**Background**
A verge and embankment contractor cuts grass and scrub on banks too steep for a person to ride or walk behind a mower. It needs a remote-controlled tracked slope mulcher. The contractor runs its own fleet, and its own workshop repairs it, so downtime and spares weigh more than the purchase price. It is still a middle-priced machine. About 200 are needed a year.

**Goals**
- Work on slopes up to 50 degrees in any direction, and stop the cutter beyond that.
- Drive at up to 6 km/h, steered from at least 100 m away.
- Cut a swath at least 650 mm wide, at any height from 40 to 70 mm, with the cutting head following the ground.
- Work for at least an hour far from mains power, and be ready again within minutes.
- Let the workshop change cutting edges and other wearing parts with trade parts and ordinary tools.

**Constraints**
- At most 2.1 m long, 1.0 m wide and 0.7 m high, so that it fits a small trailer and passes under low branches.
- At most 450 kg.
- It hangs from a single hook for loading and recovery.
- A stop command, loss of radio or loss of drive power must stop the cutter and hold the machine on the slope without power.
- Guards keep the safety distances of ISO 13857, and stones must be held back on all sides of the cutter.
- It works outdoors in dust, wet grass and mud, and meets hidden stones and stumps.

The designer's answer:

**What 50 degrees asks**

I size the drive for 345 kg. The pull down the slope is 345 × 9.81 × sin 50° = 2.6 kN. At the track's pitch radius of 114 mm, that is 148 Nm for each side. Climbing at 6 km/h takes 2.6 kN × 1.67 m/s = 4.3 kW. Across the slope, the centre of gravity must stay below 372 / tan 50° = 312 mm, where 372 is half the width over the treads on the ground. Heavy units therefore go low.

**Decisions**

1. **Petrol power.** An hour at 10.3 kW from batteries needs about 69 kg of cells at 150 Wh/kg, and then a long charge. A 420 cc, 14 hp engine with tank and silencer weighs 34 kg. At full power and 0.35 kg/kWh it burns 10.3 × 0.35 / 0.75 = 4.8 l/h, so its 6.5 l last about 1.3 hours.

2. **Oil for the tracks, belts for the cutter.**
   - Electric tracks would need a generator of over 4 kW, while the engine's coil gives 18 A at 12 V. Two variable pumps steer smoothly from full astern to full ahead.
   - A hydraulic cutter drive, at 85% each for pump and motor, would turn nearly 3 kW into heat. V-belts avoid most of that.

3. **One axis for shaft, head and track frames.** The cross shaft that drives the cutter runs inside the right pivot tube. The head arms and both track frames swing on the outside of the same pivots. The rotor thus stays 775 mm from its driving pulley wherever the head floats, from 5 degrees down to 15 up. With the pivot 100 mm ahead of the shaft, the centres would close by 3.9 mm at 15 degrees and leave about 8 mm of slack belt.

4. **Track units.**
   - Each frame rocks 8 degrees nose up, which lifts its sprocket 42 mm. The other way, rubber buffers cushion 1.5 degrees before a stop pin ends the travel.
   - 6 km/h needs 140 rpm, or 22 l/min through a 160 cc motor. An 8 cc pump at 3,360 rpm gives 27 l/min.
   - The motors are rated at 300 Nm, with a 370 Nm peak.
   - At that peak each run of track round the idler pulls 370 / 0.114 = 3.2 kN, so the idler takes 6.5 kN, 90 mm outside the frame plate. A flat flange stiffens the 8 mm plate against this.

5. **Brakes that need no power.** A closed oil loop leaks and cannot park the machine. Each motor has a spring-applied 400 Nm brake, freed by oil pressure only while a stick is moved. The stop chain also kills the ignition, centres the pumps and drops the clutch, whose own spring-applied brake stops the rotor.

6. **Flails, not a fixed blade.** A fixed blade passes a stone's blow into the shaft; a hinged flail folds back.
   - Sixteen pairs stand 46 mm apart. Each pair sweeps 57 mm, so neighbours overlap by 11 mm.
   - The rotor turns at 3,600 × 112/132 = 3,055 rpm, with tips at 45 m/s.
   - The angles are staggered so that neither force nor couple is left over.
   - The 108 mm rotor tube reaches over the bearing housings, and a folded flail lands on the tube.
   - Blades are 4 mm 42CrMo4, ground on both edges, so they can be turned round.

7. **Cut height on a ground roller.** A crank and an M16 spindle swing the roller from 25 mm below its middle position to 16 above. The rotor lies further from the pivot than the roller, so the cut changes more: about 30 to 80 mm. Two tension springs relieve the roller. Each pulls about 300 N at 194 mm from the pivot, which takes 116 Nm / 0.62 m = 190 N off it.

8. **Keeping stones in and fingers out.** The hood is 3 mm steel and the end plates 5 mm, with 3 mm liners of wear steel ahead of the rotor. A slit rubber curtain closes the front, three flaps cover the rear but for 28 mm at each end and a 15 mm slit below them, and chains hang from the end plates ahead of the rotor. The middle flap hangs 8 mm ahead of the roller's levers and widens under the ribs to meet the outer two. Where the right arm leaves the body, a lip and a folded guard leave a 20 mm slot, with 120 mm of reach to the pump belt. On the pump pulleys' faces, the 4 mm end washers would stand 0.5 mm into the guard's wall; sunk 3 mm, they end 2.5 mm behind it, and the wall is closed. Below, a lower guard on the pump plate closes the front up to the same slot, 138 mm ahead of the clutch belts.

9. **Tube cage.** It keeps branches off the covers and carries the lifting eye. It swings up on a rear hinge bolt when two front bolts are out.

**Making 200 a year**

- Plates and covers: laser-cut and folded, without dies of their own. Covers are 2 mm DC01, the tub 5 mm S355, the head arms 15 mm S355.
- Hoops and cage: bent or sawn tube, with one bend radius for each tube size.
- Hubs, pulleys, shafts and housings: turned. Bearing seats in welded pieces are bored after welding.
- Rotor: welded, journals ground between centres, then balanced to G6.3.
- Finish: powder coat on weldments and covers, with seats masked; zinc on many small turned parts.
- Bought: engine, pumps, brake motors, clutch, tracks, belts, bearings, radio, controller, battery and jack.

**Hoses and wiring**

- Motor hoses run backward inside the tub, with slack for the rocking frames. Their least bend radius is 55 mm.
- Looms run along the left side through grommets, away from belts and exhaust.
- The board rail draws 13.5 A in work, against the coil's 18 A.

**Order of assembly**

1. Weld and coat the chassis, frames, head and cage.
2. Fit the head arms and cross shaft, then the lower guard, while the track motors are not yet in its way.
3. Build each track unit, slide it on its pivot, then lay on the track and tension it.
4. Lower in the engine; fit clutch, brake valve and pumps, then the inner belts.
5. Slide in the pump guard from the front, then fit cooler and oil tank.
6. Bring the complete rotor into the head from below, with its drive shaft passing along the slot in the right end plate; add the middle rear flap, the ground roller and spindle.
7. Bolt the head to its arms; fit jack, springs, mower belts and guard.
8. Add electrics, covers and cage.

**Service**

- Four hand screws free the hood for fuel. The battery comes out at the back, once the cage is swung up and the rear panel's eight M6 screws are out.
- Six M6 screws free the mower belt guard.
- One M10 bolt holds each pair of flails.
- A screw jack on the left arm raises the head and stands on the ground. Its 200 mm stroke lifts the head 14 degrees; 240 mm would press the arms against their stops.

**Check against the brief**

| Target | Verdict |
|---|---|
| 50 degrees, drive | Met for a straight climb: 168 Nm needed per side at the estimated 392 kg with fuel and oil, 300 rated, 400 braked. A turn that leaves one track to drive takes 336 Nm. The 370 Nm peak leaves 34 for the tracks' scrubbing, which has to be worked out; then to be tested |
| 50 degrees, stability and grip | To be tested. With the centre of gravity estimated at 210 mm, it tips sideways at 61 degrees. Tipping on a climb or descent isn't shown: the centre's place along the machine has to be worked out, with the head afloat. Grip must reach tan 50° = 1.19, so the 17 mm lugs have to bite. Engine lubrication at this angle also needs proof: the engine must be one whose maker allows 50 degrees in every direction |
| Cutter stops beyond 50 degrees | To be tested: the tilt sensor drops the clutch |
| 6 km/h | To be tested: the oil loop may lose at most 17% |
| 100 m control | Met: the radio is rated for 120 m |
| 650 mm swath | Met: 747 mm |
| 40 to 70 mm cut | Met: about 30 to 80 mm, with the head free to float from 5 degrees down to 15 up |
| One hour of work | Met on paper: 1.3 hours at full power. Refuelling needs only the hood's four hand screws, but the silencer's shield under that hood reaches 300 °C. Whether it takes only minutes is open until the wait for cooling is measured |
| Size | Met: 1,884 × 867 × 597 mm on level ground. If the ground could push the head up 20 degrees, the front hoop would reach 743 mm, and 769 mm once the track buffers give their 1.5 degrees. The arm stops therefore end its rise at 15 degrees, which with the buffers squeezed makes 163 + 1,165 × sin 25.5° + 15 = 680 mm |
| 450 kg | Met by estimate: 382 kg dry, with about 10 kg of fuel and oil to add; to be weighed |
| Single hook | Missed on strength; the lift itself is to be tested. At 345 kg the crossbar reaches 256 MPa beside the eye if its ends give freely; at 382 kg it reaches 283, against a yield of 355. That is little reserve for a jerk. Lifting gear must bear four times its load without breaking. As the machine is not yet weighed, I take the brief's limit of 450 kg, which gives 334 MPa: the crossbar needs 334 × 4 / 470 = 2.84 times its section modulus. The cage and its bolts have to be worked out for the same load |
| Safe stop | To be tested: the brakes and every stop path, on a ramp |
| ISO 13857 | Met for the pump belt at the arm slot: the guard's wall is closed over the pulley's end, and the lower guard leaves only the same 20 mm slot below. Missed left of the pump plate: over the right track motor, a hand can pass beside the oil tank to the clutch belts. A cover that lets the motor hoses move has to be worked out there. Other openings are to be checked |
| Thrown stones | Missed at the rear's two ends and below its flaps: each outer flap stops 350 mm from the middle and the end plate stands at 378, so 28 mm is open under the hood's edge. Each outer flap must reach 27 mm further out, over the roller's arms. All three flaps also end 15 mm above the tube on which the roller swings, and must hang lower to close that slit. All sides are then to be tested. With the two outer flaps alone, the middle 340 mm of the rear would be open under the hood's edge; a third flap closes it, clear of the roller's levers |
| Workshop repair | Missed in part: belts and bearings are trade parts, but the flail blades are made to drawing and bearings need a press. The rotor must take a stock flail, with lugs and balance worked out anew. Pivot and flail bushes, sprockets, liners, wear bar and rubber flaps are made to drawing too, and must give way to trade parts. Is a press an ordinary tool in the buyer's workshop? |
| Dust, mud and stumps | To be tested |
| Price | Not costed: whether it is middle-priced has to be worked out from quotes and hours before release |

I accept these weak spots:

- The estimated mass, with fuel and oil, is 14% above the 345 kg used for the loads. The drive then needs 168 Nm per side, which it has.
- Climbing steeply at full speed leaves the cutter short of power, so the operator must slow down.
- The tracks have no speed sensors, so the operator trims the steering.
- The cross shaft's housing passes through the right track, so the mower belts and their guard plate must come off before that track can be changed.
- The head arms have only about 0.3 mm of side play on their pivots and must flex to take up welding scatter.

The model that follows doesn't yet have six changes that the table names: the stronger crossbar and cage, the cover before the clutch belts, the wider and longer rear flaps, the rotor for a stock flail, trade parts for the other wearing pieces, and an engine allowed at 50 degrees. I hold back its release until all of them are made and the table's open sums are done, and the yearly 200 until a first machine has passed the tests in the table.

design.py (build123d, millimetres) builds the pieces and their assembly, and ends with product, the parts list, where each made piece names the folder of its shop programs. Its other words: bodies: what moves as one, the first standing still; joins: how the copies of a body hold; joints: a tree, each at 0 in the pose drawn; stops: copies that meet at the end of a range; loops: pins that close a linkage; couples: gears, screws, belts and cables; springs: their two ends; cables: drawn only; order: each copy with the way it comes from, and how far; show: about six seconds of the product at work; bends: pressed aside as the other moves; yearly: how many are made in a year; spec: the ratings, loads, sizes and flows of such a product; drives: what moves each axis. Part 1 of 5:

FILE: design.py
"""Radio-controlled tracked slope mulcher: petrol engine, hydrostatic tracks, floating flail head."""

from math import acos, atan2, cos, degrees, dist, radians, sin, tan

from build123d import *


# Sizes are in the machine's own axes: x forward, y to the left, z up. Pairs (x, z) are places in the side view.
HEADING = Rot(0, 0, -90)  # the machine faces -y
AHEAD, BACK, LEFT, RIGHT, UP, DOWN = (Vector(v) for v in ((1, 0, 0), (-1, 0, 0), (0, 1, 0), (0, -1, 0), (0, 0, 1), (0, 0, -1)))
SIDES = (-1, 1)  # right, left
CLEAR = {3: 3.2, 4: 4.5, 6: 6.6, 8: 9, 10: 11, 12: 13.5}
SINK = {6: 13.44, 10: 22.4}  # ISO 10642 heads
CLINCH_D, SQUARE, RIVET_HOLE = 8.7, 10.5, 4.2  # holes for an M6 clinch nut, the neck of a DIN 603 M10 bolt and a 4 mm rivet
PRESS, SHAFT_PRESS = 0.02, 0.01  # bearing rings, N7 and k5
BUSH_PRESS, BUSH_PLAY, WHEEL_PRESS = 0.09, 0.16, 0.07  # a bush closes by 0.06 as it is pressed in

# Chassis
PIVOT = (480, 163)  # common axis of track frames, head arms and cross shaft
TUB_Y, TUB_T, TUB_Z, TUB_TOP, TUB_REAR, TUB_FRONT = 200, 5, 75, 262, -40, 683
FLOOR = TUB_Z + TUB_T
JOURNAL_D, LAND_D, TUBE_IN, LAND = 65, 70, 130, (158, 232)
TUBE_END = {-1: 397, 1: 320}
THRUST_T, CLIP_D, CLIP_T, CLIP_GROOVE = 2, 62, 2.5, 2.65  # DIN 988 washer and DIN 471 circlip 65
BEAM_X, BEAM_Z, BEAM, BEAM_Y = -100, 153, 50, 204
TAIL_X, TAIL_Z, TAIL_T = -175, 183, 5
TRAY_Z, TRAY_T, TRAY_FRONT = 237, 3, -35
DECK_Z, DECK_T, DECK_FRONT = 537, 3, 100
MID_POST_X, MID_POST, MID_POST_FOOT, REAR_POST_T = 85, 40, 236, 3
FRONT_X, POST_T = 687, 4
DOUBLER_T, PILLAR, PILLAR_Z = 8, 35, (90, 390)
INNER_Y = TUB_Y - TUB_T - DOUBLER_T
BRACKET_Y, BRACKET_T = 164, 8
STOP_D, ARM_STOP_D = 20, 25
FRAME_STOP, ARM_STOP = (330, 163), (620, 184)
ROCK, FLOAT = (-1.5, 8), (-5, 15)  # nose up is positive; a frame's nose goes down only as far as its buffer gives

# Running gear
TRACK_Y, TRACK_W, TRACK_T, LUG_H, HORN_H, LINKS = 306, 150, 16, 17, 22, 31
IDLER, IDLER_R, IDLER_T = (25, 170), 106, 20
SPROCKET, SPROCKET_R, SPROCKET_T, TEETH = (782, 139), 106, 15, 10
SAG, SAG_R = (400, 249), 2500  # the upper run sags through this place
ROLLERS, ROLLER_D = ((214, 101), (392, 87), (570, 87)), 108
ROLLER_HUB, HUB_D, RIM_W, RIM_GAP, WEB_T, IDLER_HUB = 124, 57, 34, 64, 4, 48
FRAME_Y, FRAME_T, MOTOR_Y, FRAME_Z = 216, 8, 266, 76
FRAME_HUB_D, BUSH_D, BUSH_L, BUSH_SPAN = 85, 75, 36, 78  # grease enters between the two bushes
SIDE_BEAM_Y, SIDE_BEAM_T, SPACER_L = 373, 8, 5
FRAME_KNEE, FLANGE_Z, FLANGE_T = 630, PIVOT[1] + FRAME_HUB_D / 2, 6
FRAME_CLAMPS = ((180, 170), (570, 125))  # tooling holes, behind the idler slide and the front roller
SLIDE_T, SLIDE_RIB_T, SLIDE_END, SLIDE_BOLTS, SLIDE_TRAVEL = 10, 8, 240, ((150, 192), (210, 192)), (25, 8)  # in, to fit the track, and out
TENSION_Y, TENSION_Z, TENSION_X, LUG_T = 284, IDLER[1], 275, 12
BUFFER_Y, BUFFER_H = 176, 44
MOTOR_BOLTS = [(SPROCKET[0] + k * 106.4 / 2, SPROCKET[1]) for k in SIDES]  # SAE A two-bolt flange
MOTOR_L, MOTOR_FLANGE_T, MOTOR_PORT_Y, MOTOR_PORT_PITCH, MOTOR_PORT_REACH = 200, 16, 82, 28, 76
SPROCKET_HUB_Y, SPROCKET_HUB_L, SPROCKET_BORE, MOTOR_SHAFT_D = 280, 55, 55, 32
B6204, B6205, B2206 = (20, 47, 14), (25, 52, 15), (30, 62, 20)

# Engine, belts and hydraulics
CRANK, PUMPS = (130, 213), ((615, 292), (545, 402))
ENGINE_FEET = [(CRANK[0] + dx, y) for dx in (-80, 80) for y in (-45, 45)]
ENGINE_PAD, ENGINE_LUG_X, ENGINE_SCREW_L = (245, -45, 96), 335, 120
CLUTCH_BELT_Y, PUMP_BELT_Y, MOWER_BELT_Y = (-87, -102), -122, (-410, -425)
ENGINE_PULLEY_R, PULLEY_R, MOWER_PULLEY_R = 56, 60, 66  # pitch radii, 13 mm V-belts; the clutch's pulley is as large as the mower's
ENGINE_HUB_Y, ENGINE_HUB_L, PUMP_HUB_Y, PUMP_HUB_L, MOWER_HUB_Y, MOWER_HUB_L = -77, 57, -106, 25, -375, 60
PULLEY_SEAT = 24.98
CLUTCH_END_Y, COIL_Y, COIL_BOLT_R, STAY_Y, STAY_T, STAY_SLOT = -4, -6, 48, -1, 5, (16, 10.5)
STAY_BOLTS = [(PIVOT[0] + k * 16, STAY_Y + 30) for k in SIDES]
PUMP_PLATE_Y, PUMP_PLATE_T, PUMP_STAY, PUMP_FLANGE_T, PUMP_TRAVEL = -94, 6, (TUB_FRONT - PILLAR / 2, PILLAR_Z[1]), 14, 20
PUMP_BOLTS = [(x, z + k * 82.55 / 2) for x, z in PUMPS for k in SIDES]  # SAE AA two-bolt flange
ARM_SLOT_Y, PUMP_GUARD_X, PUMP_GUARD_Z, SCREW_EDGE = (-136.5, -156.5), (FRONT_X - 120, 694), 205, 9.5  # ISO 13857: 120 behind a slot of 20
PUMP_GUARD_SCREWS, ROOF_SCREW_Y, SCREW_SLOT = [(PUMP_STAY[0], z) for z in (222, 368)], -149.5, (10, CLEAR[6])
LOWER_GUARD_Z, LOWER_GUARD_SCREWS = (FLOOR + 4, PUMP_GUARD_Z - 2), [(640, z) for z in (98, 189)]
END_WASHER_T, PULLEY_WASHER_T, PULLEY_SINK = 5, 4, 3  # the pump pulleys' washers are sunk, to end behind the pump guard
TANK_X, TANK_Y, TANK_TOP, TANK_T, TANK_BASE_T = (712, 862), 58, 340, 3, 5
TANK_BOLTS = [(x, s * 46) for x in (TANK_X[0] - 16, TANK_X[1] + 16) for s in SIDES]
FILLER, NECK_L, TANK_PORTS, DRAIN = (764, -25), 54, ((0, 190), (0, 250)), (0, 106)
SUCTION_D, SUCTION_WALL, SUCTION_R, SUCTION_Z = 20, 2, 45, 100
VALVE = (385, 85)
VALVE_BOLTS = [(VALVE[0] + k * 36, VALVE[1]) for k in SIDES]
COOLER_BOLTS = ((500, 243), (580, 243))
PTO_Y, SHIELD_Y, SHIELD, SHIELD_BOLTS = -75, -220, ((118, 337), (432, 437)), ((132, 312), (170, 312))
BAFFLE_X, BAFFLE_TOP = 214, 530
FAN_Y, FAN_D, DUCT_X, DUCT_Z, DUCT_SCREW_R = 160, 190, 245, (96, 500), 108

# Covers
SKIN_Y, SKIN_T, SKIN_BOTTOM, REAR_X = 226, 2, 266, -185
REAR_CORNER, SIDE_CORNER = (REAR_X, 178), (-121, SKIN_Y)
REAR_SCREWS = [(s * 123, z) for z in (250, 521) for s in SIDES]
CORNER_SCREW, CORNER_SCREW_Z = 18, (270, 510)
SIDE_SCREWS, POST_SCREW = ((-76, 390), (MID_POST_X, 390)), (205, 311)
HOOD_Z, HOOD_X, HOOD_Y, EAVE_Y, EAVE_Z, SLOPE = 573, (135, 380), 209, 258, 539, 27.5
RIDGE_X, RIDGE_Y, RIDGE_FOOT = -3, 125, -45
HOOD_SCREW, HOOD_REAR_SCREW = (512, 208), (-60, 100)
MESH_RIVETS = [(u, s * y) for s in SIDES for u, y in ((-32, 204), (0, 213), (32, 213))]  # down the slope from the middle of the front window, and y
TOP_WINDOW, FRONT_WINDOW = (248, 148, 360), (434, 86, 396)  # middle x, length, width
HANDLE_Y, HANDLE_SPAN = -50, 120
FOLD_X, FRONT_EDGE = 603, (691, 398)
NOSE_END, NOSE_Y, NOSE_SIDE_Y, NOSE_SCREW, NOSE_BRACKET_T = (908, 333), 75, 113, (888, 52), 4
CAP_X, CAP_Y, CAP_Z, LAMP_Z, LAMP_LEAD_X, LAMP_SLOT = (716, 796), 24, 441, 424, 728, (18, 14)
CAP_SCREW_X, CAP_TAB_X, CAP_TAB_L = 814, 727, 12
SCREEN = ((458, 280, 14), (645, 280, 14), (645, 385, 20), (555, 452, 20), (500, 452, 20), (458, 395, 20))
ENGINE_WINDOW, VENT_X, VENT_Z = ((108, 338), (432, 394), (432, 464), (396, 490), (108, 490)), range(150, 411, 13), 280
STOP_BUTTON, THROTTLE, CHOKE, MAIN_SWITCH, FLASHER = (5, -185), (-92, 82), (-135, 112), (-120, -140), (-148, 0)
ANTENNA = (-152, -88)

# Cage
CAGE_D, CAGE_WALL, THICK_WALL, CAGE_R, STRUT_D, STRUT_WALL = 25, 3, 6, 45, 22, 2
RING_Z, RING_Y, RING_FRONT, RAIL_Z, RAIL_Y, CAGE_REAR, CAGE_FRONT = 584, 292, 478, 393, 348, -219, 726
STRUT_X, REAR_STRUT_Y, BRACE_Y, CROSSBAR_X = (-16, 443), 138, (13, 98), 593
CAGE_LUG_T, CAGE_BOLT, HINGE_Z, HINGE_L, HINGE_LUG_T, EYE_Y, EYE_T = 6, (718, 357), 222, 70, 6, -25, 8

# Head
ROTOR, TIP_R, PIN_R, FLAILS, FLAIL_PITCH = (1255, 190), 140, 74, 16, 46
FLAIL_ANGLES = (0, 90, 180, 270, 180, 270, 0, 90, 225, 315, 45, 135, 45, 135, 225, 315)  # neither force nor couple is left over
ROTOR_D, ROTOR_WALL, ROTOR_Y, ROTOR_LUG_T, LUG_GAP = 108, 4, 374, 5, 10  # the tube shrouds the bearing housings, so a folded flail lands on it
BLADE_T, BLADE_W, BLADE_KNEE, BLADE_SPLAY = 4, 30, 26, 32
PLATE_Y, PLATE_T, HOUSING_D, HOUSING_T, HOUSING_BOLT_R, SHIM_T = 378, 5, 96, 23, 39.5, 1
ROTOR_SLOT = 238  # the way the rotor leaves its end plate
HOUSING_TURN = {-1: ROTOR_SLOT, 1: 0}  # the right housing's bolts straddle that way
PLATE_SCREWS = ((1100, 241), (1201, 83), (1254, 83))
SHELL_T, LIP_LEAN, LIP_L = 3, 7, 48
SHELL = ((1052, 180), (1052, 252), (1086, 303), (1186, 359), (1320, 358), (1445, 279), (1598, 267))
HOOP_D, HOOP_WALL, HOOP_R = 30, 2.5, 55
FRONT_HOOP, REAR_HOOP = ((1222, 36), (1521, 98), (1631, 345)), ((988, 212), (1058, 367))
ARM_Y, ARM_T, RIB_T, ARM_BOLTS = 139, 15, 10, ((1026, 270), (998, 230), (1026, 190))
RIB_HOLE, HOOP_STAY_T = (1232, 378), 20
ARM_HEEL, ARM_CLAMP = 426, (550, 163)  # rear edge and tooling hole
SPRING_Y, SPRING_D, SPRING_WIRE, SPRING_TOP, SPRING_FOOT, SPRING_PIN_D = 192, 32, 4.5, (704, 292), (965, 203), 16
SPRING_COILS, SPRING_FREE = 36, 205
JACK, JACK_Y, JACK_D, JACK_FOOT, JACK_TOP = (947, 240), 120, 30, 85, 432
JACK_STROKE, JACK_FLANGE_T, JACK_BOLTS = 200, 6, [(JACK[0] + k * 28, JACK[1]) for k in SIDES]
CURTAIN_T, CURTAIN_L, CURTAIN_SCREW, STRIP_T, FLAPS = 6, 243, 26, 4, 9
CURTAIN_BOLT_Y = range(-350, 351, 100)
REAR_FLAP_Y, REAR_FLAP_W, REAR_FLAP_Z, REAR_FLAP_BOLT = 260, 180, 204, 60
MIDDLE_FLAP_W, MIDDLE_STRIP_L, MIDDLE_FLAP_BOLT = (338, 296), 272, 80  # widths under the ribs and between them
REAR_BOLT_Y = [s * REAR_FLAP_Y + k * REAR_FLAP_BOLT for s in SIDES for k in SIDES] + [k * MIDDLE_FLAP_BOLT for k in SIDES]
WEAR_X, WEAR_BOLT_Y, WEAR_T = 1494, range(-340, 341, 170), 8
LINER_BOLTS, LINER_T = ((1395, 113), (1503, 141), (1546, 238)), 3
PLATE_FOOT, CHAIN_X, CHAIN_LINKS, CHAIN_FLAT = ((1200, 22), (1515, 88)), range(1420, 1511, 18), 4, 1.6
ROCKER, ROCKER_D, ROCKER_ARM_Y, ROCKER_T, LEVER_Y, LEVER_L = (1012, 82), 30, 365, 8, 17, 78
ROCKER_HALF, ROCKER_NIPPLE_Y, ROCKER_NIPPLE = PLATE_Y - 0.5, 325, 135
GROUND_ROLLER, GROUND_D, GROUND_WALL, GROUND_Y, GROUND_EDGE = (1100, 44.45), 88.9, 3.2, 355, 0.5
SPINDLE_LEAN, SPINDLE_L, NUT_TRAVEL, NUT_D, NUT_L = 16, 370, (-14, 24), 28, 64  # 30 to 80 of cut
SWIVEL_AT, SWIVEL_SIZE, SWIVEL_BORE, CHEEK_Y, CHEEK_T, B51103 = 268, (36, 48, 20), 16.5, 24.5, 8, (17, 30, 9)
CRANK_HUB, CRANK_D, CRANK_BEND, CRANK_R, CRANK_H, GRIP = (36, 22), 10, 14, 80, 43, (20, 40)  # the grip turns on its pin
GUARD_Y, GUARD_T, GUARD_H, GUARD_DEPTH, BACK_Y, BACK_T = 454, 2, 84, 59, 389, 4
GUARD_SCREW_U, GUARD_SCREW_Y = (37, 372, 712), 426
GUARD_SLOT, GUARD_SLOT_AT = (40, 18), (-14, -2)  # from the rotor's axis
JOCKEY_SLOT, JOCKEY_U, JOCKEY_R = ((500, -35), (664, 7)), 590, 40  # for belts from 1981 to 2043 long

# Electrics
BATTERY, BATTERY_SIZE = (-133, -70), (77, 181, 167)
STRAP_T, STRAP_X, STRAP_SCREW, STUD_L = 3, -12, 94, 190
BOX, BOX_SIZE, BOX_WALL, BOSS_H = (-105, 116), (110, 120, 62), 3, 10
BOARD_SIZE, BOARD_T, BOARD_R = (84, 96), 1.6, 3
PLUGS = {"J1": (31, 29.5), "J2": (-32, 25.5), "J3": (-32, -6), "J4": (31, 9), "J5": (31, -15.5)}
GLANDS, GLAND_Z = [17 * (k - 2.5) for k in range(6)], 42
BOARD_HOLES = [(i * (BOARD_SIZE[0] / 2 - 5), k * (BOARD_SIZE[1] / 2 - 5)) for i in SIDES for k in SIDES]
LID_SCREWS = [(i * (BOX_SIZE[0] / 2 - 6), k * (BOX_SIZE[1] / 2 - 6)) for i in SIDES for k in SIDES]
MODULES = {"Controller": ((-64, -115), (44, 110, 90)), "Tilt sensor": ((-64, 5), (36, 44, 24))}
RECEIVER, RECEIVER_SIZE, FOOT_T = (-105, -52), (50, 80, 38), 5
LOOM, LOOM_SLOT, LOOM_T = (MID_POST_X - MID_POST / 2, 186, 334), (60, 22), 3


# ---------------------------------------------------------------- worked-out places
def polar(centre, radius, angle):
    return centre[0] + radius * cos(radians(angle)), centre[1] + radius * sin(radians(angle))


def bearing_to(a, b):
    return degrees(atan2(b[1] - a[1], b[0] - a[0]))


def swung(place, angle, centre=PIVOT):
    return polar(centre, dist(centre, place), bearing_to(centre, place) + angle)


def between(a, b, x):
    """Height at x of the line through a and b."""
    return a[1] + (b[1] - a[1]) * (x - a[0]) / (b[0] - a[0])


def heading(angle):
    return Vector(cos(radians(angle)), 0, sin(radians(angle)))


def side(place, y=0):
    return Vector(place[0], y, place[1])


def on_slope(x, under=0, y=0):
    """A point of the hood's front slope, or so far under it."""
    return Vector(x, y, HOOD_Z - (x - HOOD_X[1]) * tan(radians(SLOPE))) - SLOPE_UP * under


def on_guard(u, v=0):
    return polar(polar(PIVOT, u, GUARD_TILT), v, GUARD_TILT + 90)


def on_spindle(s):
    return polar(NUT, s, 90 - SPINDLE_LEAN)


def on_lip(down, out=0):
    return polar(polar(SHELL[-1], down, 270 - LIP_LEAN), out, -LIP_LEAN)


def on_nose(x, under=0, y=0):
    return side((x, between(NOSE_TOP, NOSE_END, x)), y) - NOSE_UP * under


def on_corner(s, along, z, under=0):
    """A point of the rear panel's corner facet."""
    x, y = polar(polar(REAR_CORNER, along, CORNER_ANGLE), under, CORNER_ANGLE - 90)
    return Vector(x, s * y, z)


def corner_out(s):
    return on_corner(s, 0, 0) - on_corner(s, 0, 0, 1)


def module_screws(place, size):
    return [(place[0], place[1] + s * (size[1] / 2 + 9)) for s in SIDES]


SLOPE_UP = heading(90 - SLOPE)
NOSE_TOP = (575, on_slope(575).Z + 9)
NOSE_UP = heading(bearing_to(NOSE_TOP, NOSE_END) + 90)
CORNER_ANGLE, CORNER_L = bearing_to(REAR_CORNER, SIDE_CORNER), dist(REAR_CORNER, SIDE_CORNER)
RIDGE_UP = heading(bearing_to((RIDGE_FOOT, DECK_Z + SKIN_T), (RIDGE_X, HOOD_Z)) + 90)
HANDLE = Vector((RIDGE_FOOT + RIDGE_X) / 2, HANDLE_Y, (DECK_Z + SKIN_T + HOOD_Z) / 2)
WEAR_UP = heading(bearing_to(*SHELL[-2:]) + 90)
WEAR = (WEAR_X, between(*SHELL[-2:], WEAR_X))
GUARD_TILT, GUARD_SPAN = bearing_to(PIVOT, ROTOR), dist(PIVOT, ROTOR)
NUT = polar(ROCKER, LEVER_L, 180 - SPINDLE_LEAN)
SPINDLE_UP = heading(90 - SPINDLE_LEAN)
SWIVEL, SPINDLE_SEAT = on_spindle(SWIVEL_AT), SWIVEL_AT - SWIVEL_SIZE[2] / 2  # the spindle plate's axis, and its underside
JOCKEY = (JOCKEY_U, between(*JOCKEY_SLOT, JOCKEY_U))
ROTOR_BOLTS = {s: [polar(ROTOR, HOUSING_BOLT_R, HOUSING_TURN[s] + angle) for angle in range(45, 360, 90)] for s in SIDES}
DUCT_SCREWS = [polar(CRANK, DUCT_SCREW_R, angle) for angle in range(90, 360, 120)]
CORNER_SCREWS = [(s, CORNER_L - CORNER_SCREW, z) for s in SIDES for z in CORNER_SCREW_Z]
FRONT_WINDOW_PLANE = Plane(on_slope(FRONT_WINDOW[0]), heading(-SLOPE), SLOPE_UP)
HOOP_Y = PLATE_Y + PLATE_T + HOOP_D / 2
CROSSBAR = (CROSSBAR_X, between((RING_FRONT, RING_Z), (CAGE_FRONT, RAIL_Z), CROSSBAR_X))
CAGE_LUG_Y = BRACKET_Y + BRACKET_T
PINS = [(FLAIL_PITCH * (i - (FLAILS - 1) / 2), angle) for i, angle in enumerate(FLAIL_ANGLES)]  # y, angle
GUARD_SCREWS, GUARD_UP = [(u, k) for k in SIDES for u in GUARD_SCREW_U], heading(90 + GUARD_TILT)
UNIT_SCREWS = [p for place, size in ((BOX, BOX_SIZE), *MODULES.values()) for p in module_screws(place, size)]
RECEIVER_SCREWS, THROTTLE_SCREWS = module_screws(RECEIVER, RECEIVER_SIZE), module_screws(THROTTLE, (0, 120))
STUDS, HOOD_REAR_SCREWS = [(BATTERY[0] + STRAP_X, BATTERY[1] + s * STRAP_SCREW) for s in SIDES], [(HOOD_REAR_SCREW[0], s * HOOD_REAR_SCREW[1]) for s in SIDES]
CLINCHES = [  # the copy that has the nut, the nut's seat, and the way its body points
    *(("Tray-1", (REAR_X + SKIN_T + TRAY_T, *p), AHEAD) for p in REAR_SCREWS[:2]), *(("Tray-1", (*p, TRAY_Z - TRAY_T), DOWN) for p in UNIT_SCREWS + STUDS),
    *(("Deck-1", (REAR_X + SKIN_T + DECK_T, *p), AHEAD) for p in REAR_SCREWS[2:]), *(("Deck-1", (*p, DECK_Z - DECK_T), DOWN) for p in HOOD_REAR_SCREWS + THROTTLE_SCREWS),
    *(("Guard plate-1", side(on_guard(u, k * (GUARD_H - GUARD_T - BACK_T)), -GUARD_SCREW_Y), GUARD_UP * -k) for u, k in GUARD_SCREWS),
    *(("Nose bracket-1", on_nose(NOSE_SCREW[0], SKIN_T + NOSE_BRACKET_T, s * NOSE_SCREW[1]), -NOSE_UP) for s in SIDES), ("Nose-1", on_nose(CAP_SCREW_X, SKIN_T, FILLER[1]), -NOSE_UP)]
for k, (s, word) in enumerate(zip(SIDES, ("Right", "Left")), 1):
    CLINCHES += [(post, side(p, s * (SKIN_Y - SKIN_T - REAR_POST_T)), RIGHT * s) for post, p in zip((f"{word} rear post-1", f"Mid post-{k}"), SIDE_SCREWS)]
    CLINCHES += [(f"{word} rear post-1", on_corner(*p, SKIN_T + REAR_POST_T), -corner_out(s)) for p in CORNER_SCREWS if p[0] == s]
    CLINCHES += [(f"{word} front post-1", (FRONT_X - POST_T, s * POST_SCREW[0], POST_SCREW[1]), BACK)]
    CLINCHES += [(f"{word} side panel-1", on_slope(HOOD_SCREW[0], 3 * SKIN_T, s * HOOD_SCREW[1]), -SLOPE_UP)]
CLINCHES += [("Pump guard-1", side(p, PUMP_PLATE_Y - PUMP_PLATE_T - SKIN_T), RIGHT) for p in PUMP_GUARD_SCREWS] + [("Pump guard-1", side(PUMP_STAY, ROOF_SCREW_Y) + DOWN * SKIN_T, DOWN)]
CLINCHES += [("Lower guard-1", side(p, PUMP_PLATE_Y - PUMP_PLATE_T - SKIN_T), RIGHT) for p in LOWER_GUARD_SCREWS]
IDLER_HOLES = [polar((0, 0), 66, angle) for angle in range(65, 360, 90)]
TRACK_WHEELS = [(*IDLER, IDLER_R), *((*r, ROLLER_D / 2) for r in ROLLERS[:2]), (*SPROCKET, SPROCKET_R), (SAG[0], SAG[1] + SAG_R, -SAG_R)]


def mirrored(half):
    """A path from the right side round to the left, given its left half."""
    return [(x, -y, z) for x, y, z in half] + list(half[::-1])


RING_SLOPE = bearing_to((RING_FRONT, RING_Z), (CAGE_FRONT, RAIL_Z))
RING_FOOT = polar((CAGE_FRONT, RAIL_Z), -7, RING_SLOPE)
RING_PATH = mirrored([(RING_FOOT[0], RING_Y, RING_FOOT[1]), (RING_FRONT, RING_Y, RING_Z), (-114, RING_Y, RING_Z), (CAGE_REAR, 182, RING_Z)])
RAIL_PATH = mirrored([(CAGE_FRONT, CAGE_LUG_Y + CAGE_LUG_T, RAIL_Z), (CAGE_FRONT, RAIL_Y, RAIL_Z), (-60, RAIL_Y, RAIL_Z), (CAGE_REAR, 188, RAIL_Z)])
FRONT_HOOP_PATH = mirrored([(x, HOOP_Y, z) for x, z in FRONT_HOOP])
REAR_HOOP_PATH = mirrored([(x, PLATE_Y - HOOP_D / 2, z) for x, z in REAR_HOOP])
HOOP_ENDS = [(path[a], (Vector(path[a]) - Vector(path[b])).normalized()) for path in (FRONT_HOOP_PATH, REAR_HOOP_PATH) for a, b in ((0, 1), (-1, -2))]


# ---------------------------------------------------------------- sketch and feature helpers
def rounded(corners, r=0):
    """A closed outline through (x, y) or (x, y, radius)."""
    face = Face(Wire.make_polygon([c[:2] for c in corners]))
    for c in corners:
        if radius := c[2] if len(c) > 2 else r:
            face = face.fillet_2d(radius, [face.vertices().sort_by_distance((c[0], c[1], 0))[0]])
    return face if face.normal_at().Z > 0 else -face


def holes(d, places):
    with Locations(*places):
        Circle(d / 2, mode=Mode.SUBTRACT)


def slots(length, width, places, angle=0):
    with Locations(*places):
        SlotOverall(length, width, rotation=angle, mode=Mode.SUBTRACT)


def stop_slot(pin, d, travel):
    """The arc that a stop pin sweeps in a plate which swings on the main pivot."""
    ends = [swung(pin, -a) for a in (travel[0] + degrees(0.3 / dist(pin, PIVOT)), sum(travel) / 2, travel[1] - degrees(0.3 / dist(pin, PIVOT)))]
    return SlotArc(Edge.make_three_point_arc(*ends), d + 0.6, mode=Mode.PRIVATE)


def rod(d, start, way, length, mode=Mode.ADD):
    add(Solid.make_cylinder(d / 2, length, Plane(Vector(start), z_dir=way)), mode=mode)


def pierce(d, way, points, reach=9):
    for p in points:
        rod(d, Vector(p) - way * reach, way, 2 * reach, Mode.SUBTRACT)


def clinch_holes(copy):
    for owner, seat, way in CLINCHES:
        if owner == copy:
            rod(CLINCH_D, Vector(seat) + way, -way, 6, Mode.SUBTRACT)


def flat(t, corners, r=0):
    with BuildPart() as piece:
        extrude(rounded(corners, r), t)
    return piece.part


def block(xs, ys, zs, r=0, mode=Mode.ADD):
    box = Solid.make_box(xs[1] - xs[0], ys[1] - ys[0], zs[1] - zs[0], Plane((xs[0], ys[0], zs[0])))
    add(box.fillet(r, box.edges()) if r else box, mode=mode)


def across(points, y):
    """Side-view points as a face on the plane at y."""
    return Plane.XZ.offset(-y) * points


def strips(profile, y):
    """The facets of a sheet that is bent along a side-view profile, from -y to y."""
    return [[side(a, -y), side(b, -y), side(b, y), side(a, y)] for a, b in zip(profile, profile[1:])]


def walls(plan, z0, z1):
    """The facets of an upright sheet that is bent along a plan."""
    return [[(*a, z0), (*b, z0), (*b, z1), (*a, z1)] for a, b in zip(plan, plan[1:])]


def folded(t, r, inward, *facets, relief=0):
    """Sheet of thickness t behind flat facets. Each facet is bent (inside radius r) off the first earlier one that it meets; where it meets others, a seam is left."""
    rims = lambda f: list(zip(f, f[1:] + f[:1]))
    normal = lambda f: sum((a.cross(b) for a, b in rims(f)), Vector()).normalized()

    def met(f, g):
        for i, (a, b) in enumerate(rims(f)):
            e = (b - a).normalized()
            for k, (c, d) in enumerate(rims(g)):
                lo, hi = sorted(((c - a).dot(e), (d - a).dot(e)))
                if max((p - a).cross(e).length for p in (c, d)) < 1e-4 and min(hi, (b - a).length) - max(lo, 0) > 1:
                    return i, k, (d - c).dot(e) > 0

    faces, backs, bends = [], [], []
    for f in ([Vector(p) for p in f] for f in facets):
        parents = [j for j, g in enumerate(faces) if met(f, g)]
        f = f[::-1] if (met(f, faces[parents[0]])[2] if faces else normal(f).dot(inward) > 0) else f
        back = [0] * len(f)
        for j in parents:
            i, k, _ = met(f, faces[j])
            half = tan(radians(normal(f).get_angle(normal(faces[j])) / 2))
            convex = normal(faces[j]).dot(normal(f).cross(f[(i + 1) % len(f)] - f[i])) < 0
            back[i] = backs[j][k] = (r + t * convex) * half if j == parents[0] else t * half + 0.3
            bends += [(j, k, len(faces), i, convex)] * (j == parents[0])
        faces.append(f), backs.append(back)
    trimmed = []
    for f, back in zip(faces, backs):
        ins = [normal(f).cross(b - a).normalized() for a, b in rims(f)]
        trimmed.append([p + (u * (a - b * u.dot(v)) + v * (b - a * u.dot(v))) / (1 - u.dot(v) ** 2) for p, u, v, a, b in zip(f, ins[-1:] + ins, ins, back[-1:] + back, back)])
    solids = [Solid.extrude(Face(Wire.make_polygon(f)), normal(f) * -t) for f in trimmed]
    for j, k, m, i, convex in bends:
        (a, b), n1, n2 = rims(trimmed[j])[k], normal(faces[j]), normal(faces[m])
        e = (b - a).normalized()
        lo, hi = sorted((p - a).dot(e) for p in rims(trimmed[m])[i])
        a, b = a + e * (max(lo, 0) + relief), a + e * (min(hi, (b - a).length) - relief)
        section = Face(Wire.make_polygon([a, b, b - n1 * t, a - n1 * t]))
        solids.append(Solid.revolve(section, n1.get_angle(n2), Axis(a + n1 * (-r - t if convex else r), n1.cross(n2))))
    return solids[0].fuse(*solids[1:], tol=1e-5).clean()


def steps(outside, inside=(), edge=0.5):
    """Half section of a turned piece along z from 0: (diameter, length) steps outside and inside, with the proud corners chamfered."""
    def stair(rows):
        tops = [sum(length for _, length in rows[:k]) for k in range(len(rows) + 1)]
        return [(d / 2, z) for (d, _), z0, z1 in zip(rows, tops, tops[1:]) for z in (z0, z1)]

    outer = stair(outside)
    corners = [Vector(p) for p in outer + stair(inside or [(0, outer[-1][1])])[::-1]]
    points = []
    for a, p, b in zip(corners[-1:] + corners, corners, corners[1:] + corners[:1]):
        proud = p.X > 0 and (p - a).cross(b - p).Z > 0 and min((p - a).length, (b - p).length) > 2.2 * edge > 0
        points += [p + (a - p).normalized() * edge, p + (b - p).normalized() * edge] if proud else [p]
    return Plane.XZ * Face(Wire.make_polygon(points))


def vee(pitch_r, z):
    """Section of a 38 degree groove for a 13 mm V-belt."""
    half = lambda r: 6.5 + (r - pitch_r - 3) * tan(radians(19))
    return Plane.XZ * Face(Wire.make_polygon([(r, z + k * half(r)) for r, k in ((pitch_r - 9, -1), (pitch_r + 4, -1), (pitch_r + 4, 1), (pitch_r - 9, 1))]))


def oblong(a, b, r):
    return rounded([(i * a / 2, k * b / 2) for i, k in ((-1, -1), (1, -1), (1, 1), (-1, 1))], r)


def hexagon(flats):
    return rounded([polar((0, 0), flats / 2 / cos(radians(30)), angle) for angle in range(0, 360, 60)])


def keyseat(width, floor, middle, length):
    """A round-ended keyseat on the +x side of a shaft along z."""
    with BuildSketch(Plane((floor, 0, middle), UP, AHEAD)) as seat:
        SlotOverall(length, width)
    extrude(seat.sketch, 12, mode=Mode.SUBTRACT)


def centre_hole(z):
    with Locations((0, 0, z)):
        Cone(0, 4 * tan(radians(30)), 4, align=(Align.CENTER, Align.CENTER, Align.MAX), mode=Mode.SUBTRACT)


def round_wheels(wheels, grow=0):
    """The closed run of a belt, anticlockwise round (x, y, radius); a negative radius bears on its back."""
    runs = []
    for a, b in zip(wheels, wheels[1:] + wheels[:1]):
        normal = bearing_to(a, b) - degrees(acos((a[2] - b[2]) / dist(a[:2], b[:2])))
        runs.append([Vector(polar(w, w[2] + grow, normal)) for w in (a, b)])
    return Wire([e for (p, q), (nxt, _) in zip(runs, runs[1:] + runs[:1]) for e in (Edge.make_line(p, q), Edge.make_tangent_arc(q, q - p, nxt))])


def bent_tube(path, d, wall, radius):
    with BuildPart() as tube:
        with BuildLine() as line:
            FilletPolyline(*path, radius=radius)
        with BuildSketch(Plane(path[0], z_dir=Vector(path[1]) - Vector(path[0]))):
            Circle(d / 2)
            if wall:
                Circle(d / 2 - wall, mode=Mode.SUBTRACT)
        sweep(path=line.wire())
    return tube.part


def sawn_tube(d, wall, length):
    with BuildPart() as tube:
        with BuildSketch():
            Circle(d / 2)
            Circle(d / 2 - wall, mode=Mode.SUBTRACT)
        extrude(amount=length)
    return tube.part


def turned(outside, inside=(), edge=0.5):
    with BuildPart() as piece:
        revolve(steps(outside, inside, edge), Axis.Z)
    return piece.part


def handed(piece):
    """The piece for the other side."""
    with BuildPart() as twin:
        add(piece)
        mirror(about=Plane.XZ, mode=Mode.REPLACE)
    return twin.part


# ---------------------------------------------------------------- chassis
def make_tub():
    flank = ((TUB_REAR, TUB_Z), (TUB_FRONT, TUB_Z), (TUB_FRONT, TUB_TOP), (-5, TUB_TOP), (TRAY_FRONT + 2, TRAY_Z - TRAY_T), (-135, TRAY_Z - TRAY_T),
             (-135, TAIL_Z), (BEAM_X + BEAM / 2, TAIL_Z), (BEAM_X + BEAM / 2, BEAM_Z - BEAM / 2), (TUB_REAR, 105))
    half = ((TUB_REAR, TUB_Y), (TUB_FRONT, TUB_Y), (TUB_FRONT, 102), (TANK_X[1] + 30, 98))  # the tongue carries the oil tank
    with BuildPart() as tub:
        add(folded(TUB_T, 8, UP, mirrored([(x, y, TUB_Z) for x, y in half]), *([side(p, s * TUB_Y) for p in flank] for s in SIDES)))
        pierce(LAND_D + 0.4, LEFT, [side(PIVOT, s * TUB_Y) for s in SIDES])
        for place, d in ((FRAME_STOP, STOP_D), (ARM_STOP, ARM_STOP_D)):
            pierce(d + 0.3, LEFT, [side(place, s * TUB_Y) for s in SIDES])
        pierce(CLEAR[10], LEFT, [side(p, TUB_Y) for p in COOLER_BOLTS])
        pierce(CLEAR[8], UP, [(x, y, TUB_Z) for x, y in TANK_BOLTS + STAY_BOLTS + VALVE_BOLTS])
        with BuildSketch(Plane.XY.offset(TUB_Z)):
            with Locations(*ENGINE_FEET):  # the engine slides to tension the clutch belts
                SlotOverall(35, CLEAR[10])
            with Locations((340, 20)):  # drain
                Circle(20)
        extrude(amount=TUB_T, mode=Mode.SUBTRACT)
    return tub.part


def make_doubler():
    """Spreads the pivot's and the stops' loads over the tub's wall"""
    front = TUB_FRONT - PILLAR
    with BuildPart() as doubler:
        with BuildSketch():
            add(rounded([(306, 142, 14), (430, 90, 20), (540, 90, 20), (front, 150, 2), (front, 215, 2), (600, 257, 10), (470, 257, 20), (306, 184, 14)]))
            holes(LAND_D + 0.4, [PIVOT])
            holes(STOP_D + 0.3, [FRAME_STOP])
            holes(ARM_STOP_D + 0.3, [ARM_STOP])
            holes(8, COOLER_BOLTS)
        extrude(amount=DOUBLER_T)
    return doubler.part


HOUSING_MOUTH = TUBE_END[-1] + MOWER_HUB_Y + B6205[2]


def pivot_tube(s):
    """Journals for arm and track frame, each between the land and a circlip; the right one also holds the cross shaft's bearings."""
    length, washer, groove = TUBE_END[s] - TUBE_IN, THRUST_T + 0.2, (CLIP_D, CLIP_GROOVE)
    outside = [(JOURNAL_D - 0.5, ARM_Y - TUBE_IN - washer - CLIP_GROOVE), groove, (JOURNAL_D - 0.02, LAND[0] - ARM_Y + washer), (LAND_D, LAND[1] - LAND[0]), (JOURNAL_D - 0.02, BUSH_SPAN + washer), groove]
    outside.append((JOURNAL_D - 0.5, length - sum(step for _, step in outside)))
    return steps(outside, [(46, length)] if s > 0 else [(B6205[1] - PRESS, B6205[2]), (46, length - B6205[2] - HOUSING_MOUTH), (B6205[1] - PRESS, HOUSING_MOUTH)])


def make_shaft_housing():
    with BuildPart() as housing:
        revolve(pivot_tube(-1), Axis.Z)
    return housing.part


def make_pivot_tube():
    with BuildPart() as tube:
        revolve(pivot_tube(1), Axis.Z)
    return tube.part


def make_stop_pin():
    return turned([(STOP_D, FRAME_Y - INNER_Y)], edge=1)


def make_arm_stop():
    return turned([(ARM_STOP_D, TUB_Y - ARM_Y)], edge=1)


def box_tube(size, length):
    with BuildPart() as tube:
        with BuildSketch():
            RectangleRounded(size, size, 4)
            RectangleRounded(size - 6, size - 6, 1, mode=Mode.SUBTRACT)
        extrude(amount=length)
    return tube.part


def make_rear_beam():
    return box_tube(BEAM, 2 * BEAM_Y)


def make_pillar():
    """Backs the front post, which takes the cage and a relief spring."""
    return box_tube(PILLAR, PILLAR_Z[1] - PILLAR_Z[0])


def make_mid_post():
    """A channel on the outside of the tub's wall, which is y = 0."""
    x, y = MID_POST / 2, SKIN_Y - SKIN_T - TUB_Y
    with BuildPart() as post:
        add(folded(REAR_POST_T, 3, AHEAD, *walls([(-x, 0), (-x, y), (x, y), (x, 0)], MID_POST_FOOT, DECK_Z - DECK_T)))
        pierce(CLINCH_D, LEFT, [(0, y, SIDE_SCREWS[1][1])])
    return post.part


def make_loom_guide():
    _, y, z = LOOM
    with BuildPart() as guide:
        with BuildSketch():
            with Locations((y + 10, z)):
                RectangleRounded(54, LOOM_SLOT[0] + 16, 8)
            slots(*LOOM_SLOT, [(y, z)], 90)
        extrude(amount=LOOM_T)
    return guide.part


def make_tail_plate():
    half = ((BEAM_X + BEAM / 2, BEAM_Y), (-140, BEAM_Y), (TAIL_X, 172))
    with BuildPart() as plate:
        add(folded(TAIL_T, 8, DOWN, mirrored([(x, y, TAIL_Z) for x, y in half]), *walls([(TAIL_X, -160), (TAIL_X, 160)], TAIL_Z - 30, TAIL_Z)))
    return plate.part


def make_tow_eye():
    with BuildPart() as eye:
        with BuildSketch():
            add(rounded([(-52, 0, 2), (-44, -58, 16), (44, -58, 16), (52, 0, 2)]))
            holes(30, [(0, -34)])
        extrude(amount=EYE_T)
    return eye.part


def make_hinge_lug():
    with BuildPart() as lug:
        with BuildSketch():
            add(rounded([(-140, TAIL_Z), (-140, TAIL_Z + 14, 4), (CAGE_REAR + 6, HINGE_Z + 19, 12), (CAGE_REAR - 19, HINGE_Z + 17, 14), (CAGE_REAR - 19, HINGE_Z - 16, 14), (TAIL_X - 12, TAIL_Z)]))
            holes(12.5, [(CAGE_REAR, HINGE_Z)])
        extrude(amount=HINGE_LUG_T)
    return lug.part


def tail_plan(front, z):
    """The outline inside the rear and side panels."""
    slant = SKIN_T * tan(radians(CORNER_ANGLE / 2))
    return mirrored([(front, SKIN_Y - SKIN_T, z), (SIDE_CORNER[0] + slant + 2, SKIN_Y - SKIN_T, z), (REAR_X + SKIN_T, REAR_CORNER[1] - 3, z)])


def make_tray():
    z = TRAY_Z - TRAY_T
    with BuildPart() as tray:
        add(folded(TRAY_T, 3, UP, tail_plan(TRAY_FRONT, z), *walls([(REAR_X + SKIN_T, -150), (REAR_X + SKIN_T, 150)], z, z + 34)))
        clinch_holes("Tray-1")
    return tray.part


def make_deck():
    with BuildPart() as deck:
        add(folded(DECK_T, 3, DOWN, tail_plan(DECK_FRONT, DECK_Z), *walls([(REAR_X + SKIN_T, -150), (REAR_X + SKIN_T, 150)], DECK_Z - 34, DECK_Z)))
        clinch_holes("Deck-1")
        with BuildSketch(Plane.XY.offset(DECK_Z)):
            with Locations(STOP_BUTTON, MAIN_SWITCH):  # 22 mm panel holes, IEC 60947
                Circle(22.3 / 2)
            with Locations(CHOKE, FLASHER, ANTENNA):
                Circle(10.2 / 2)
            with Locations(THROTTLE):
                Rectangle(14.2, 120.2)
            with Locations(*RECEIVER_SCREWS):
                Circle(CLEAR[6] / 2)
            with Locations((DECK_FRONT, 0)):  # way to the fuel tank
                RectangleRounded(190, 200, 20)
                RectangleRounded(44, 376, 8)
        extrude(amount=-DECK_T, mode=Mode.SUBTRACT)
    return deck.part


def make_left_rear_post():
    corner = (SIDE_CORNER[0] + SKIN_T * tan(radians(CORNER_ANGLE / 2)), SKIN_Y - SKIN_T)
    with BuildPart() as post:
        add(folded(REAR_POST_T, 3, RIGHT, *walls([(-60, corner[1]), corner, polar(corner, -42, CORNER_ANGLE)], TRAY_Z, DECK_Z - DECK_T)))
        clinch_holes("Left rear post-1")
    return post.part


def make_right_rear_post():
    return handed(make_left_rear_post())


def make_left_front_post():
    y, top = SKIN_Y - SKIN_T, FRONT_EDGE[1] - 4
    front = [(FRONT_X, *p) for p in ((BRACKET_Y - 2, TUB_Z), (TUB_Y, TUB_Z), (TUB_Y, TUB_TOP - 12), (y - 12, TUB_TOP), (y, TUB_TOP), (y, top), (BRACKET_Y - 2, top))]
    with BuildPart() as post:
        add(folded(POST_T, 4, BACK, front, *walls([(FRONT_X, y), (FRONT_X - 34, y)], TUB_TOP + 2, top - 2)))
        clinch_holes("Left front post-1")
    return post.part


def make_right_front_post():
    """Its lip and the pump guard leave only a slot for the head arm"""
    with BuildPart() as post:
        add(handed(make_left_front_post()))
        block((FRONT_X - POST_T, FRONT_X), (-BRACKET_Y, ARM_SLOT_Y[1]), (TUB_Z, PUMP_STAY[1] - 10))
    return post.part


def make_cage_bracket():
    with BuildPart() as bracket:
        with BuildSketch():
            add(rounded([(FRONT_X, 268), (720, 272, 8), (742, 322, 10), (748, 410, 14), (708, 410, 12), (700, 380, 8), (FRONT_X, 380)]))
            holes(CLEAR[10], [CAGE_BOLT])
            holes(SPRING_PIN_D + 0.3, [SPRING_TOP])
        extrude(amount=BRACKET_T)
    return bracket.part


def spring_pin(reach):
    """The spring's hook lies in the groove."""
    return turned([(SPRING_PIN_D, reach - 3), (SPRING_PIN_D - 4, 6), (SPRING_PIN_D, 6)])


def make_spring_pin():
    return spring_pin(SPRING_Y - BRACKET_Y)


def make_arm_pin():
    return spring_pin(SPRING_Y - ARM_Y)


def make_pump_plate():
    with BuildPart() as plate:
        with BuildSketch():
            add(rounded([(565, FLOOR), (675, FLOOR), (675, 394, 4), (578, 460, 15), (514, 460, 8), (496, 432, 8), (496, 340, 20), (565, 215, 20)]))
            slots(51.2 + PUMP_TRAVEL, 51.2, PUMPS)  # the pumps slide to tension their belt
            with Locations(*PUMP_BOLTS):  # carriage bolts, so that a spanner is needed only on the pumps' side
                Rectangle(SQUARE + PUMP_TRAVEL, SQUARE, mode=Mode.SUBTRACT)
            slots(*SCREW_SLOT, PUMP_GUARD_SCREWS + LOWER_GUARD_SCREWS, 90)
        extrude(amount=PUMP_PLATE_T)
    return plate.part


def make_pump_stay():
    """Ties the top of the pump plate to the right pillar, and shuts the gap between pump guard and front panel."""
    inner, outer, half = PUMP_PLATE_Y - PUMP_PLATE_T, TUB_T - TUB_Y, PILLAR / 2
    with BuildPart() as stay:
        with BuildSketch():
            add(rounded([(-half, outer, 4), (half, outer, 4), (half, inner), (-half, inner)], 1))
            slots(*SCREW_SLOT, [(0, ROOF_SCREW_Y)])
        extrude(amount=PUMP_PLATE_T)
    return stay.part


def make_clutch_stay():
    """Torque arm of the clutch's housing: it holds a pin in a radial slot, and leaves the housing free to float."""
    x0, x1, pin = PIVOT[0] - 28, PIVOT[0] + 28, PIVOT[1] - COIL_BOLT_R
    foot = [(x0, STAY_Y, FLOOR), (x1, STAY_Y, FLOOR), (x1, STAY_Y + 44, FLOOR), (x0, STAY_Y + 44, FLOOR)]
    with BuildPart() as stay:
        add(folded(STAY_T, 5, UP, foot, *walls([(x0, STAY_Y), (x1, STAY_Y)], FLOOR, pin + 19)))
        pierce(CLEAR[8], UP, [(*p, FLOOR) for p in STAY_BOLTS])
        with BuildSketch(Plane((PIVOT[0], STAY_Y, pin), UP, LEFT)):
            SlotOverall(*STAY_SLOT)
        extrude(amount=STAY_T, mode=Mode.SUBTRACT)
    return stay.part


def make_engine_lug():
    """Its screw pushes the engine back against the belts' pull."""
    with BuildPart() as lug:
        with BuildSketch():
            add(rounded([(-18, FLOOR - ENGINE_PAD[2]), (18, FLOOR - ENGINE_PAD[2]), (18, 16, 8), (-18, 16, 8)]))
            holes(12, [(0, 0)])
        extrude(amount=LUG_T)
    return lug.part


# ---------------------------------------------------------------- track units
def make_left_track_frame():
    crank = (FRAME_KNEE, FRAME_KNEE + MOTOR_Y + FRAME_T - FRAME_Y)  # the plate steps out at 45 degrees to carry the motor
    web = ((BEAM_X - 35, FRAME_Z), (BEAM_X + 35, FRAME_Z), (-45, 104), (120, 92), (214, 74), (392, 60), (crank[0] - 25, 60), (crank[0], 74), (crank[0], 212),
           (540, 224), (420, 224), (250, 214), (0, 212), (-50, 140), (BEAM_X - 35, 116))
    nose = ((crank[1], 74), (827, 74), (856, 113), (856, 167), (827, 212), (crank[1], 212))
    with BuildPart() as frame:
        add(folded(FRAME_T, 15, RIGHT, [side(p, FRAME_Y) for p in web], *walls([(crank[0], FRAME_Y), (crank[1], MOTOR_Y + FRAME_T)], 74, 212),
                   [side(p, MOTOR_Y + FRAME_T) for p in nose], [(BEAM_X + k * 35, y, FRAME_Z) for k, y in ((-1, FRAME_Y), (1, FRAME_Y), (1, 150), (-1, 150))]))
        with BuildSketch(Plane.XZ.offset(-FRAME_Y)):
            with Locations(PIVOT):
                Circle(FRAME_HUB_D / 2 + 0.2)
            with Locations(*ROLLERS):
                Circle(B6204[0] / 2 + 0.15)
            with Locations(*SLIDE_BOLTS):
                Rectangle(SQUARE, SQUARE)
            add(stop_slot(FRAME_STOP, STOP_D, ROCK))
        extrude(amount=FRAME_T, mode=Mode.SUBTRACT)
        pierce(83, LEFT, [side(SPROCKET, MOTOR_Y)])  # SAE A spigot, 82.55
        pierce(CLEAR[12], LEFT, [side(p, MOTOR_Y) for p in MOTOR_BOLTS])
        pierce(8, UP, [(BEAM_X, BUFFER_Y, FRAME_Z)])
        pierce(CLEAR[8], LEFT, [side(p, FRAME_Y) for p in FRAME_CLAMPS])
    return frame.part


def make_right_track_frame():
    return handed(make_left_track_frame())


def make_frame_flange():
    """Carries the track's pull, which lies 90 outside the frame plate, from the tension lug over the hub to the motor."""
    width, lug = 48, TENSION_Y + 16
    return flat(FLANGE_T, [(TENSION_X, FRAME_Y), (FRAME_KNEE, FRAME_Y, 17), (FRAME_KNEE + width, FRAME_Y + width, 2), (380, FRAME_Y + width, 40), (305, lug, 10), (TENSION_X, lug, 2)])


def make_frame_hub():
    relief = LAND[1] - FRAME_Y + FRAME_T
    with BuildPart() as hub:
        revolve(steps([(FRAME_HUB_D, relief + BUSH_SPAN)], [(BUSH_D + 1.5, relief), (BUSH_D, BUSH_SPAN)]), Axis.Z)
        rod(6, (0, 0, relief + BUSH_SPAN / 2), AHEAD, FRAME_HUB_D, Mode.SUBTRACT)  # grease nipple, between the bushes
    return hub.part


def make_frame_bush():
    return turned([(BUSH_D + BUSH_PRESS, BUSH_L)], [(JOURNAL_D + BUSH_PLAY, BUSH_L)])


def make_roller_axle():
    hub_y = TRACK_Y - ROLLER_HUB / 2
    shank = SIDE_BEAM_Y - hub_y - 0.5
    length = FRAME_T + hub_y - FRAME_Y + shank
    with BuildPart() as axle:
        revolve(steps([(B6204[0], FRAME_T), (28, hub_y - FRAME_Y), (B6204[0] - 0.02, shank)]), Axis.Z)
        rod(10, (0, 0, length), DOWN, 24, Mode.SUBTRACT)
    return axle.part


def seats(length):
    return [(B6204[1] - PRESS, B6204[2]), (41, length - 2 * B6204[2]), (B6204[1] - PRESS, B6204[2])]


def make_roller_hub():
    return turned([(HUB_D, ROLLER_HUB)], seats(ROLLER_HUB))

def make_roller_web():
    with BuildPart() as web:
        with BuildSketch():
            Circle(ROLLER_D / 2 - 4.1)
            Circle(HUB_D / 2 + 0.1, mode=Mode.SUBTRACT)
        extrude(amount=WEB_T)
    return web.part


def make_roller_rim():
    return sawn_tube(ROLLER_D, 4, RIM_W)


def sleeve(hub):
    """Lies between the inner rings, so that the axle's screw doesn't load the balls."""
    length = hub - 2 * B6204[2]
    return turned([(25, length)], [(20.4, length)], 0.3)


def make_roller_sleeve():
    return sleeve(ROLLER_HUB)


def make_idler_sleeve():
    return sleeve(IDLER_HUB)


def make_spacer_ring():
    return turned([(28, SPACER_L)], [(20.2, SPACER_L)])


def make_right_side_beam():
    with BuildPart() as beam:
        with BuildSketch():
            add(rounded([(38, 118, 20), (200, 74, 300), (380, 52, 300), (590, 52, 300), (862, 86, 18), (862, 134, 18), (600, 108, 300), (380, 106, 300), (190, 122, 300), (48, 166, 20)]))
            with Locations(*[(x, z + 8) for x, z in ROLLERS]):
                Circle(32)
            holes(CLEAR[10], ROLLERS)
        extrude(amount=SIDE_BEAM_T)
        with Locations(*[(*p, SIDE_BEAM_T) for p in ROLLERS]):
            CounterSinkHole(CLEAR[10] / 2, SINK[10] / 2, counter_sink_angle=90)
    return beam.part


def make_left_side_beam():
    return handed(make_right_side_beam())


def make_idler_slide():
    with BuildPart() as slide:
        with BuildSketch():
            add(rounded([(IDLER[0] - 34, IDLER[1] - 32, 24), (125, IDLER[1] - 32, 20), (160, 160, 20), (SLIDE_END, 160, 3), (SLIDE_END, 212, 3), (IDLER[0] - 34, 206, 24)]))
            holes(25.3, [IDLER])
            slots(sum(SLIDE_TRAVEL) + CLEAR[10], CLEAR[10], [(x + (SLIDE_TRAVEL[1] - SLIDE_TRAVEL[0]) / 2, z) for x, z in SLIDE_BOLTS])
        extrude(amount=SLIDE_T)
    return slide.part


def make_slide_rib():
    """Takes the tension screw's push straight to the idler's axle."""
    axle, pad, y = IDLER[0] + 18, SLIDE_END - LUG_T, FRAME_Y + SLIDE_T
    return flat(SLIDE_RIB_T, [(axle, y), (pad, y), (pad, TENSION_Y + 8), (150, TENSION_Y + 8, 40), (axle, y + 46, 2)])


def make_tension_pad():
    with BuildPart() as pad:
        extrude(oblong(20, 26, 1), LUG_T)
    return pad.part


def make_tension_lug():
    with BuildPart() as lug:
        with BuildSketch():
            add(rounded([(FRAME_Y, 140), (TENSION_Y + 16, 154, 10), (TENSION_Y + 16, FLANGE_Z), (FRAME_Y, FLANGE_Z)]))
            holes(12, [(TENSION_Y, TENSION_Z)])
        extrude(amount=LUG_T)
    return lug.part


def make_idler_axle():
    rows = [(25, SLIDE_T - 3), (36, TRACK_Y - IDLER_HUB / 2 - FRAME_Y - SLIDE_T - 6), (28, 6), (B6204[0] - 0.02, IDLER_HUB + SPACER_L - 1), (13, 4), (16, 21)]
    with BuildPart() as axle:
        revolve(steps(rows), Axis.Z)
        centre_hole(sum(step for _, step in rows))
    return axle.part


def make_idler_hub():
    collar = (IDLER_HUB - IDLER_T) / 2
    return turned([(HUB_D + 6, collar), (HUB_D + WHEEL_PRESS, IDLER_HUB - collar)], seats(IDLER_HUB))


def make_idler_wheel():
    with BuildPart() as wheel:
        with BuildSketch():
            Circle(IDLER_R)
            Circle(HUB_D / 2, mode=Mode.SUBTRACT)
            holes(9, IDLER_HOLES)
            for angle in range(20, 360, 90):
                SlotArc(Edge.make_circle(66, start_angle=angle - 13, end_angle=angle + 13), 28, mode=Mode.SUBTRACT)
        extrude(amount=IDLER_T)
    return wheel.part


def make_sprocket():
    with BuildPart() as wheel:
        with BuildSketch():
            Circle(SPROCKET_R)
            with PolarLocations(SPROCKET_R, TEETH):
                add(rounded([(-6, -15), (14, -6, 4), (14, 6, 4), (-6, 15)]))
            Circle(SPROCKET_BORE / 2 + 0.15, mode=Mode.SUBTRACT)
            with PolarLocations(67, 5):
                Circle(22, mode=Mode.SUBTRACT)
        extrude(amount=SPROCKET_T)
    return wheel.part
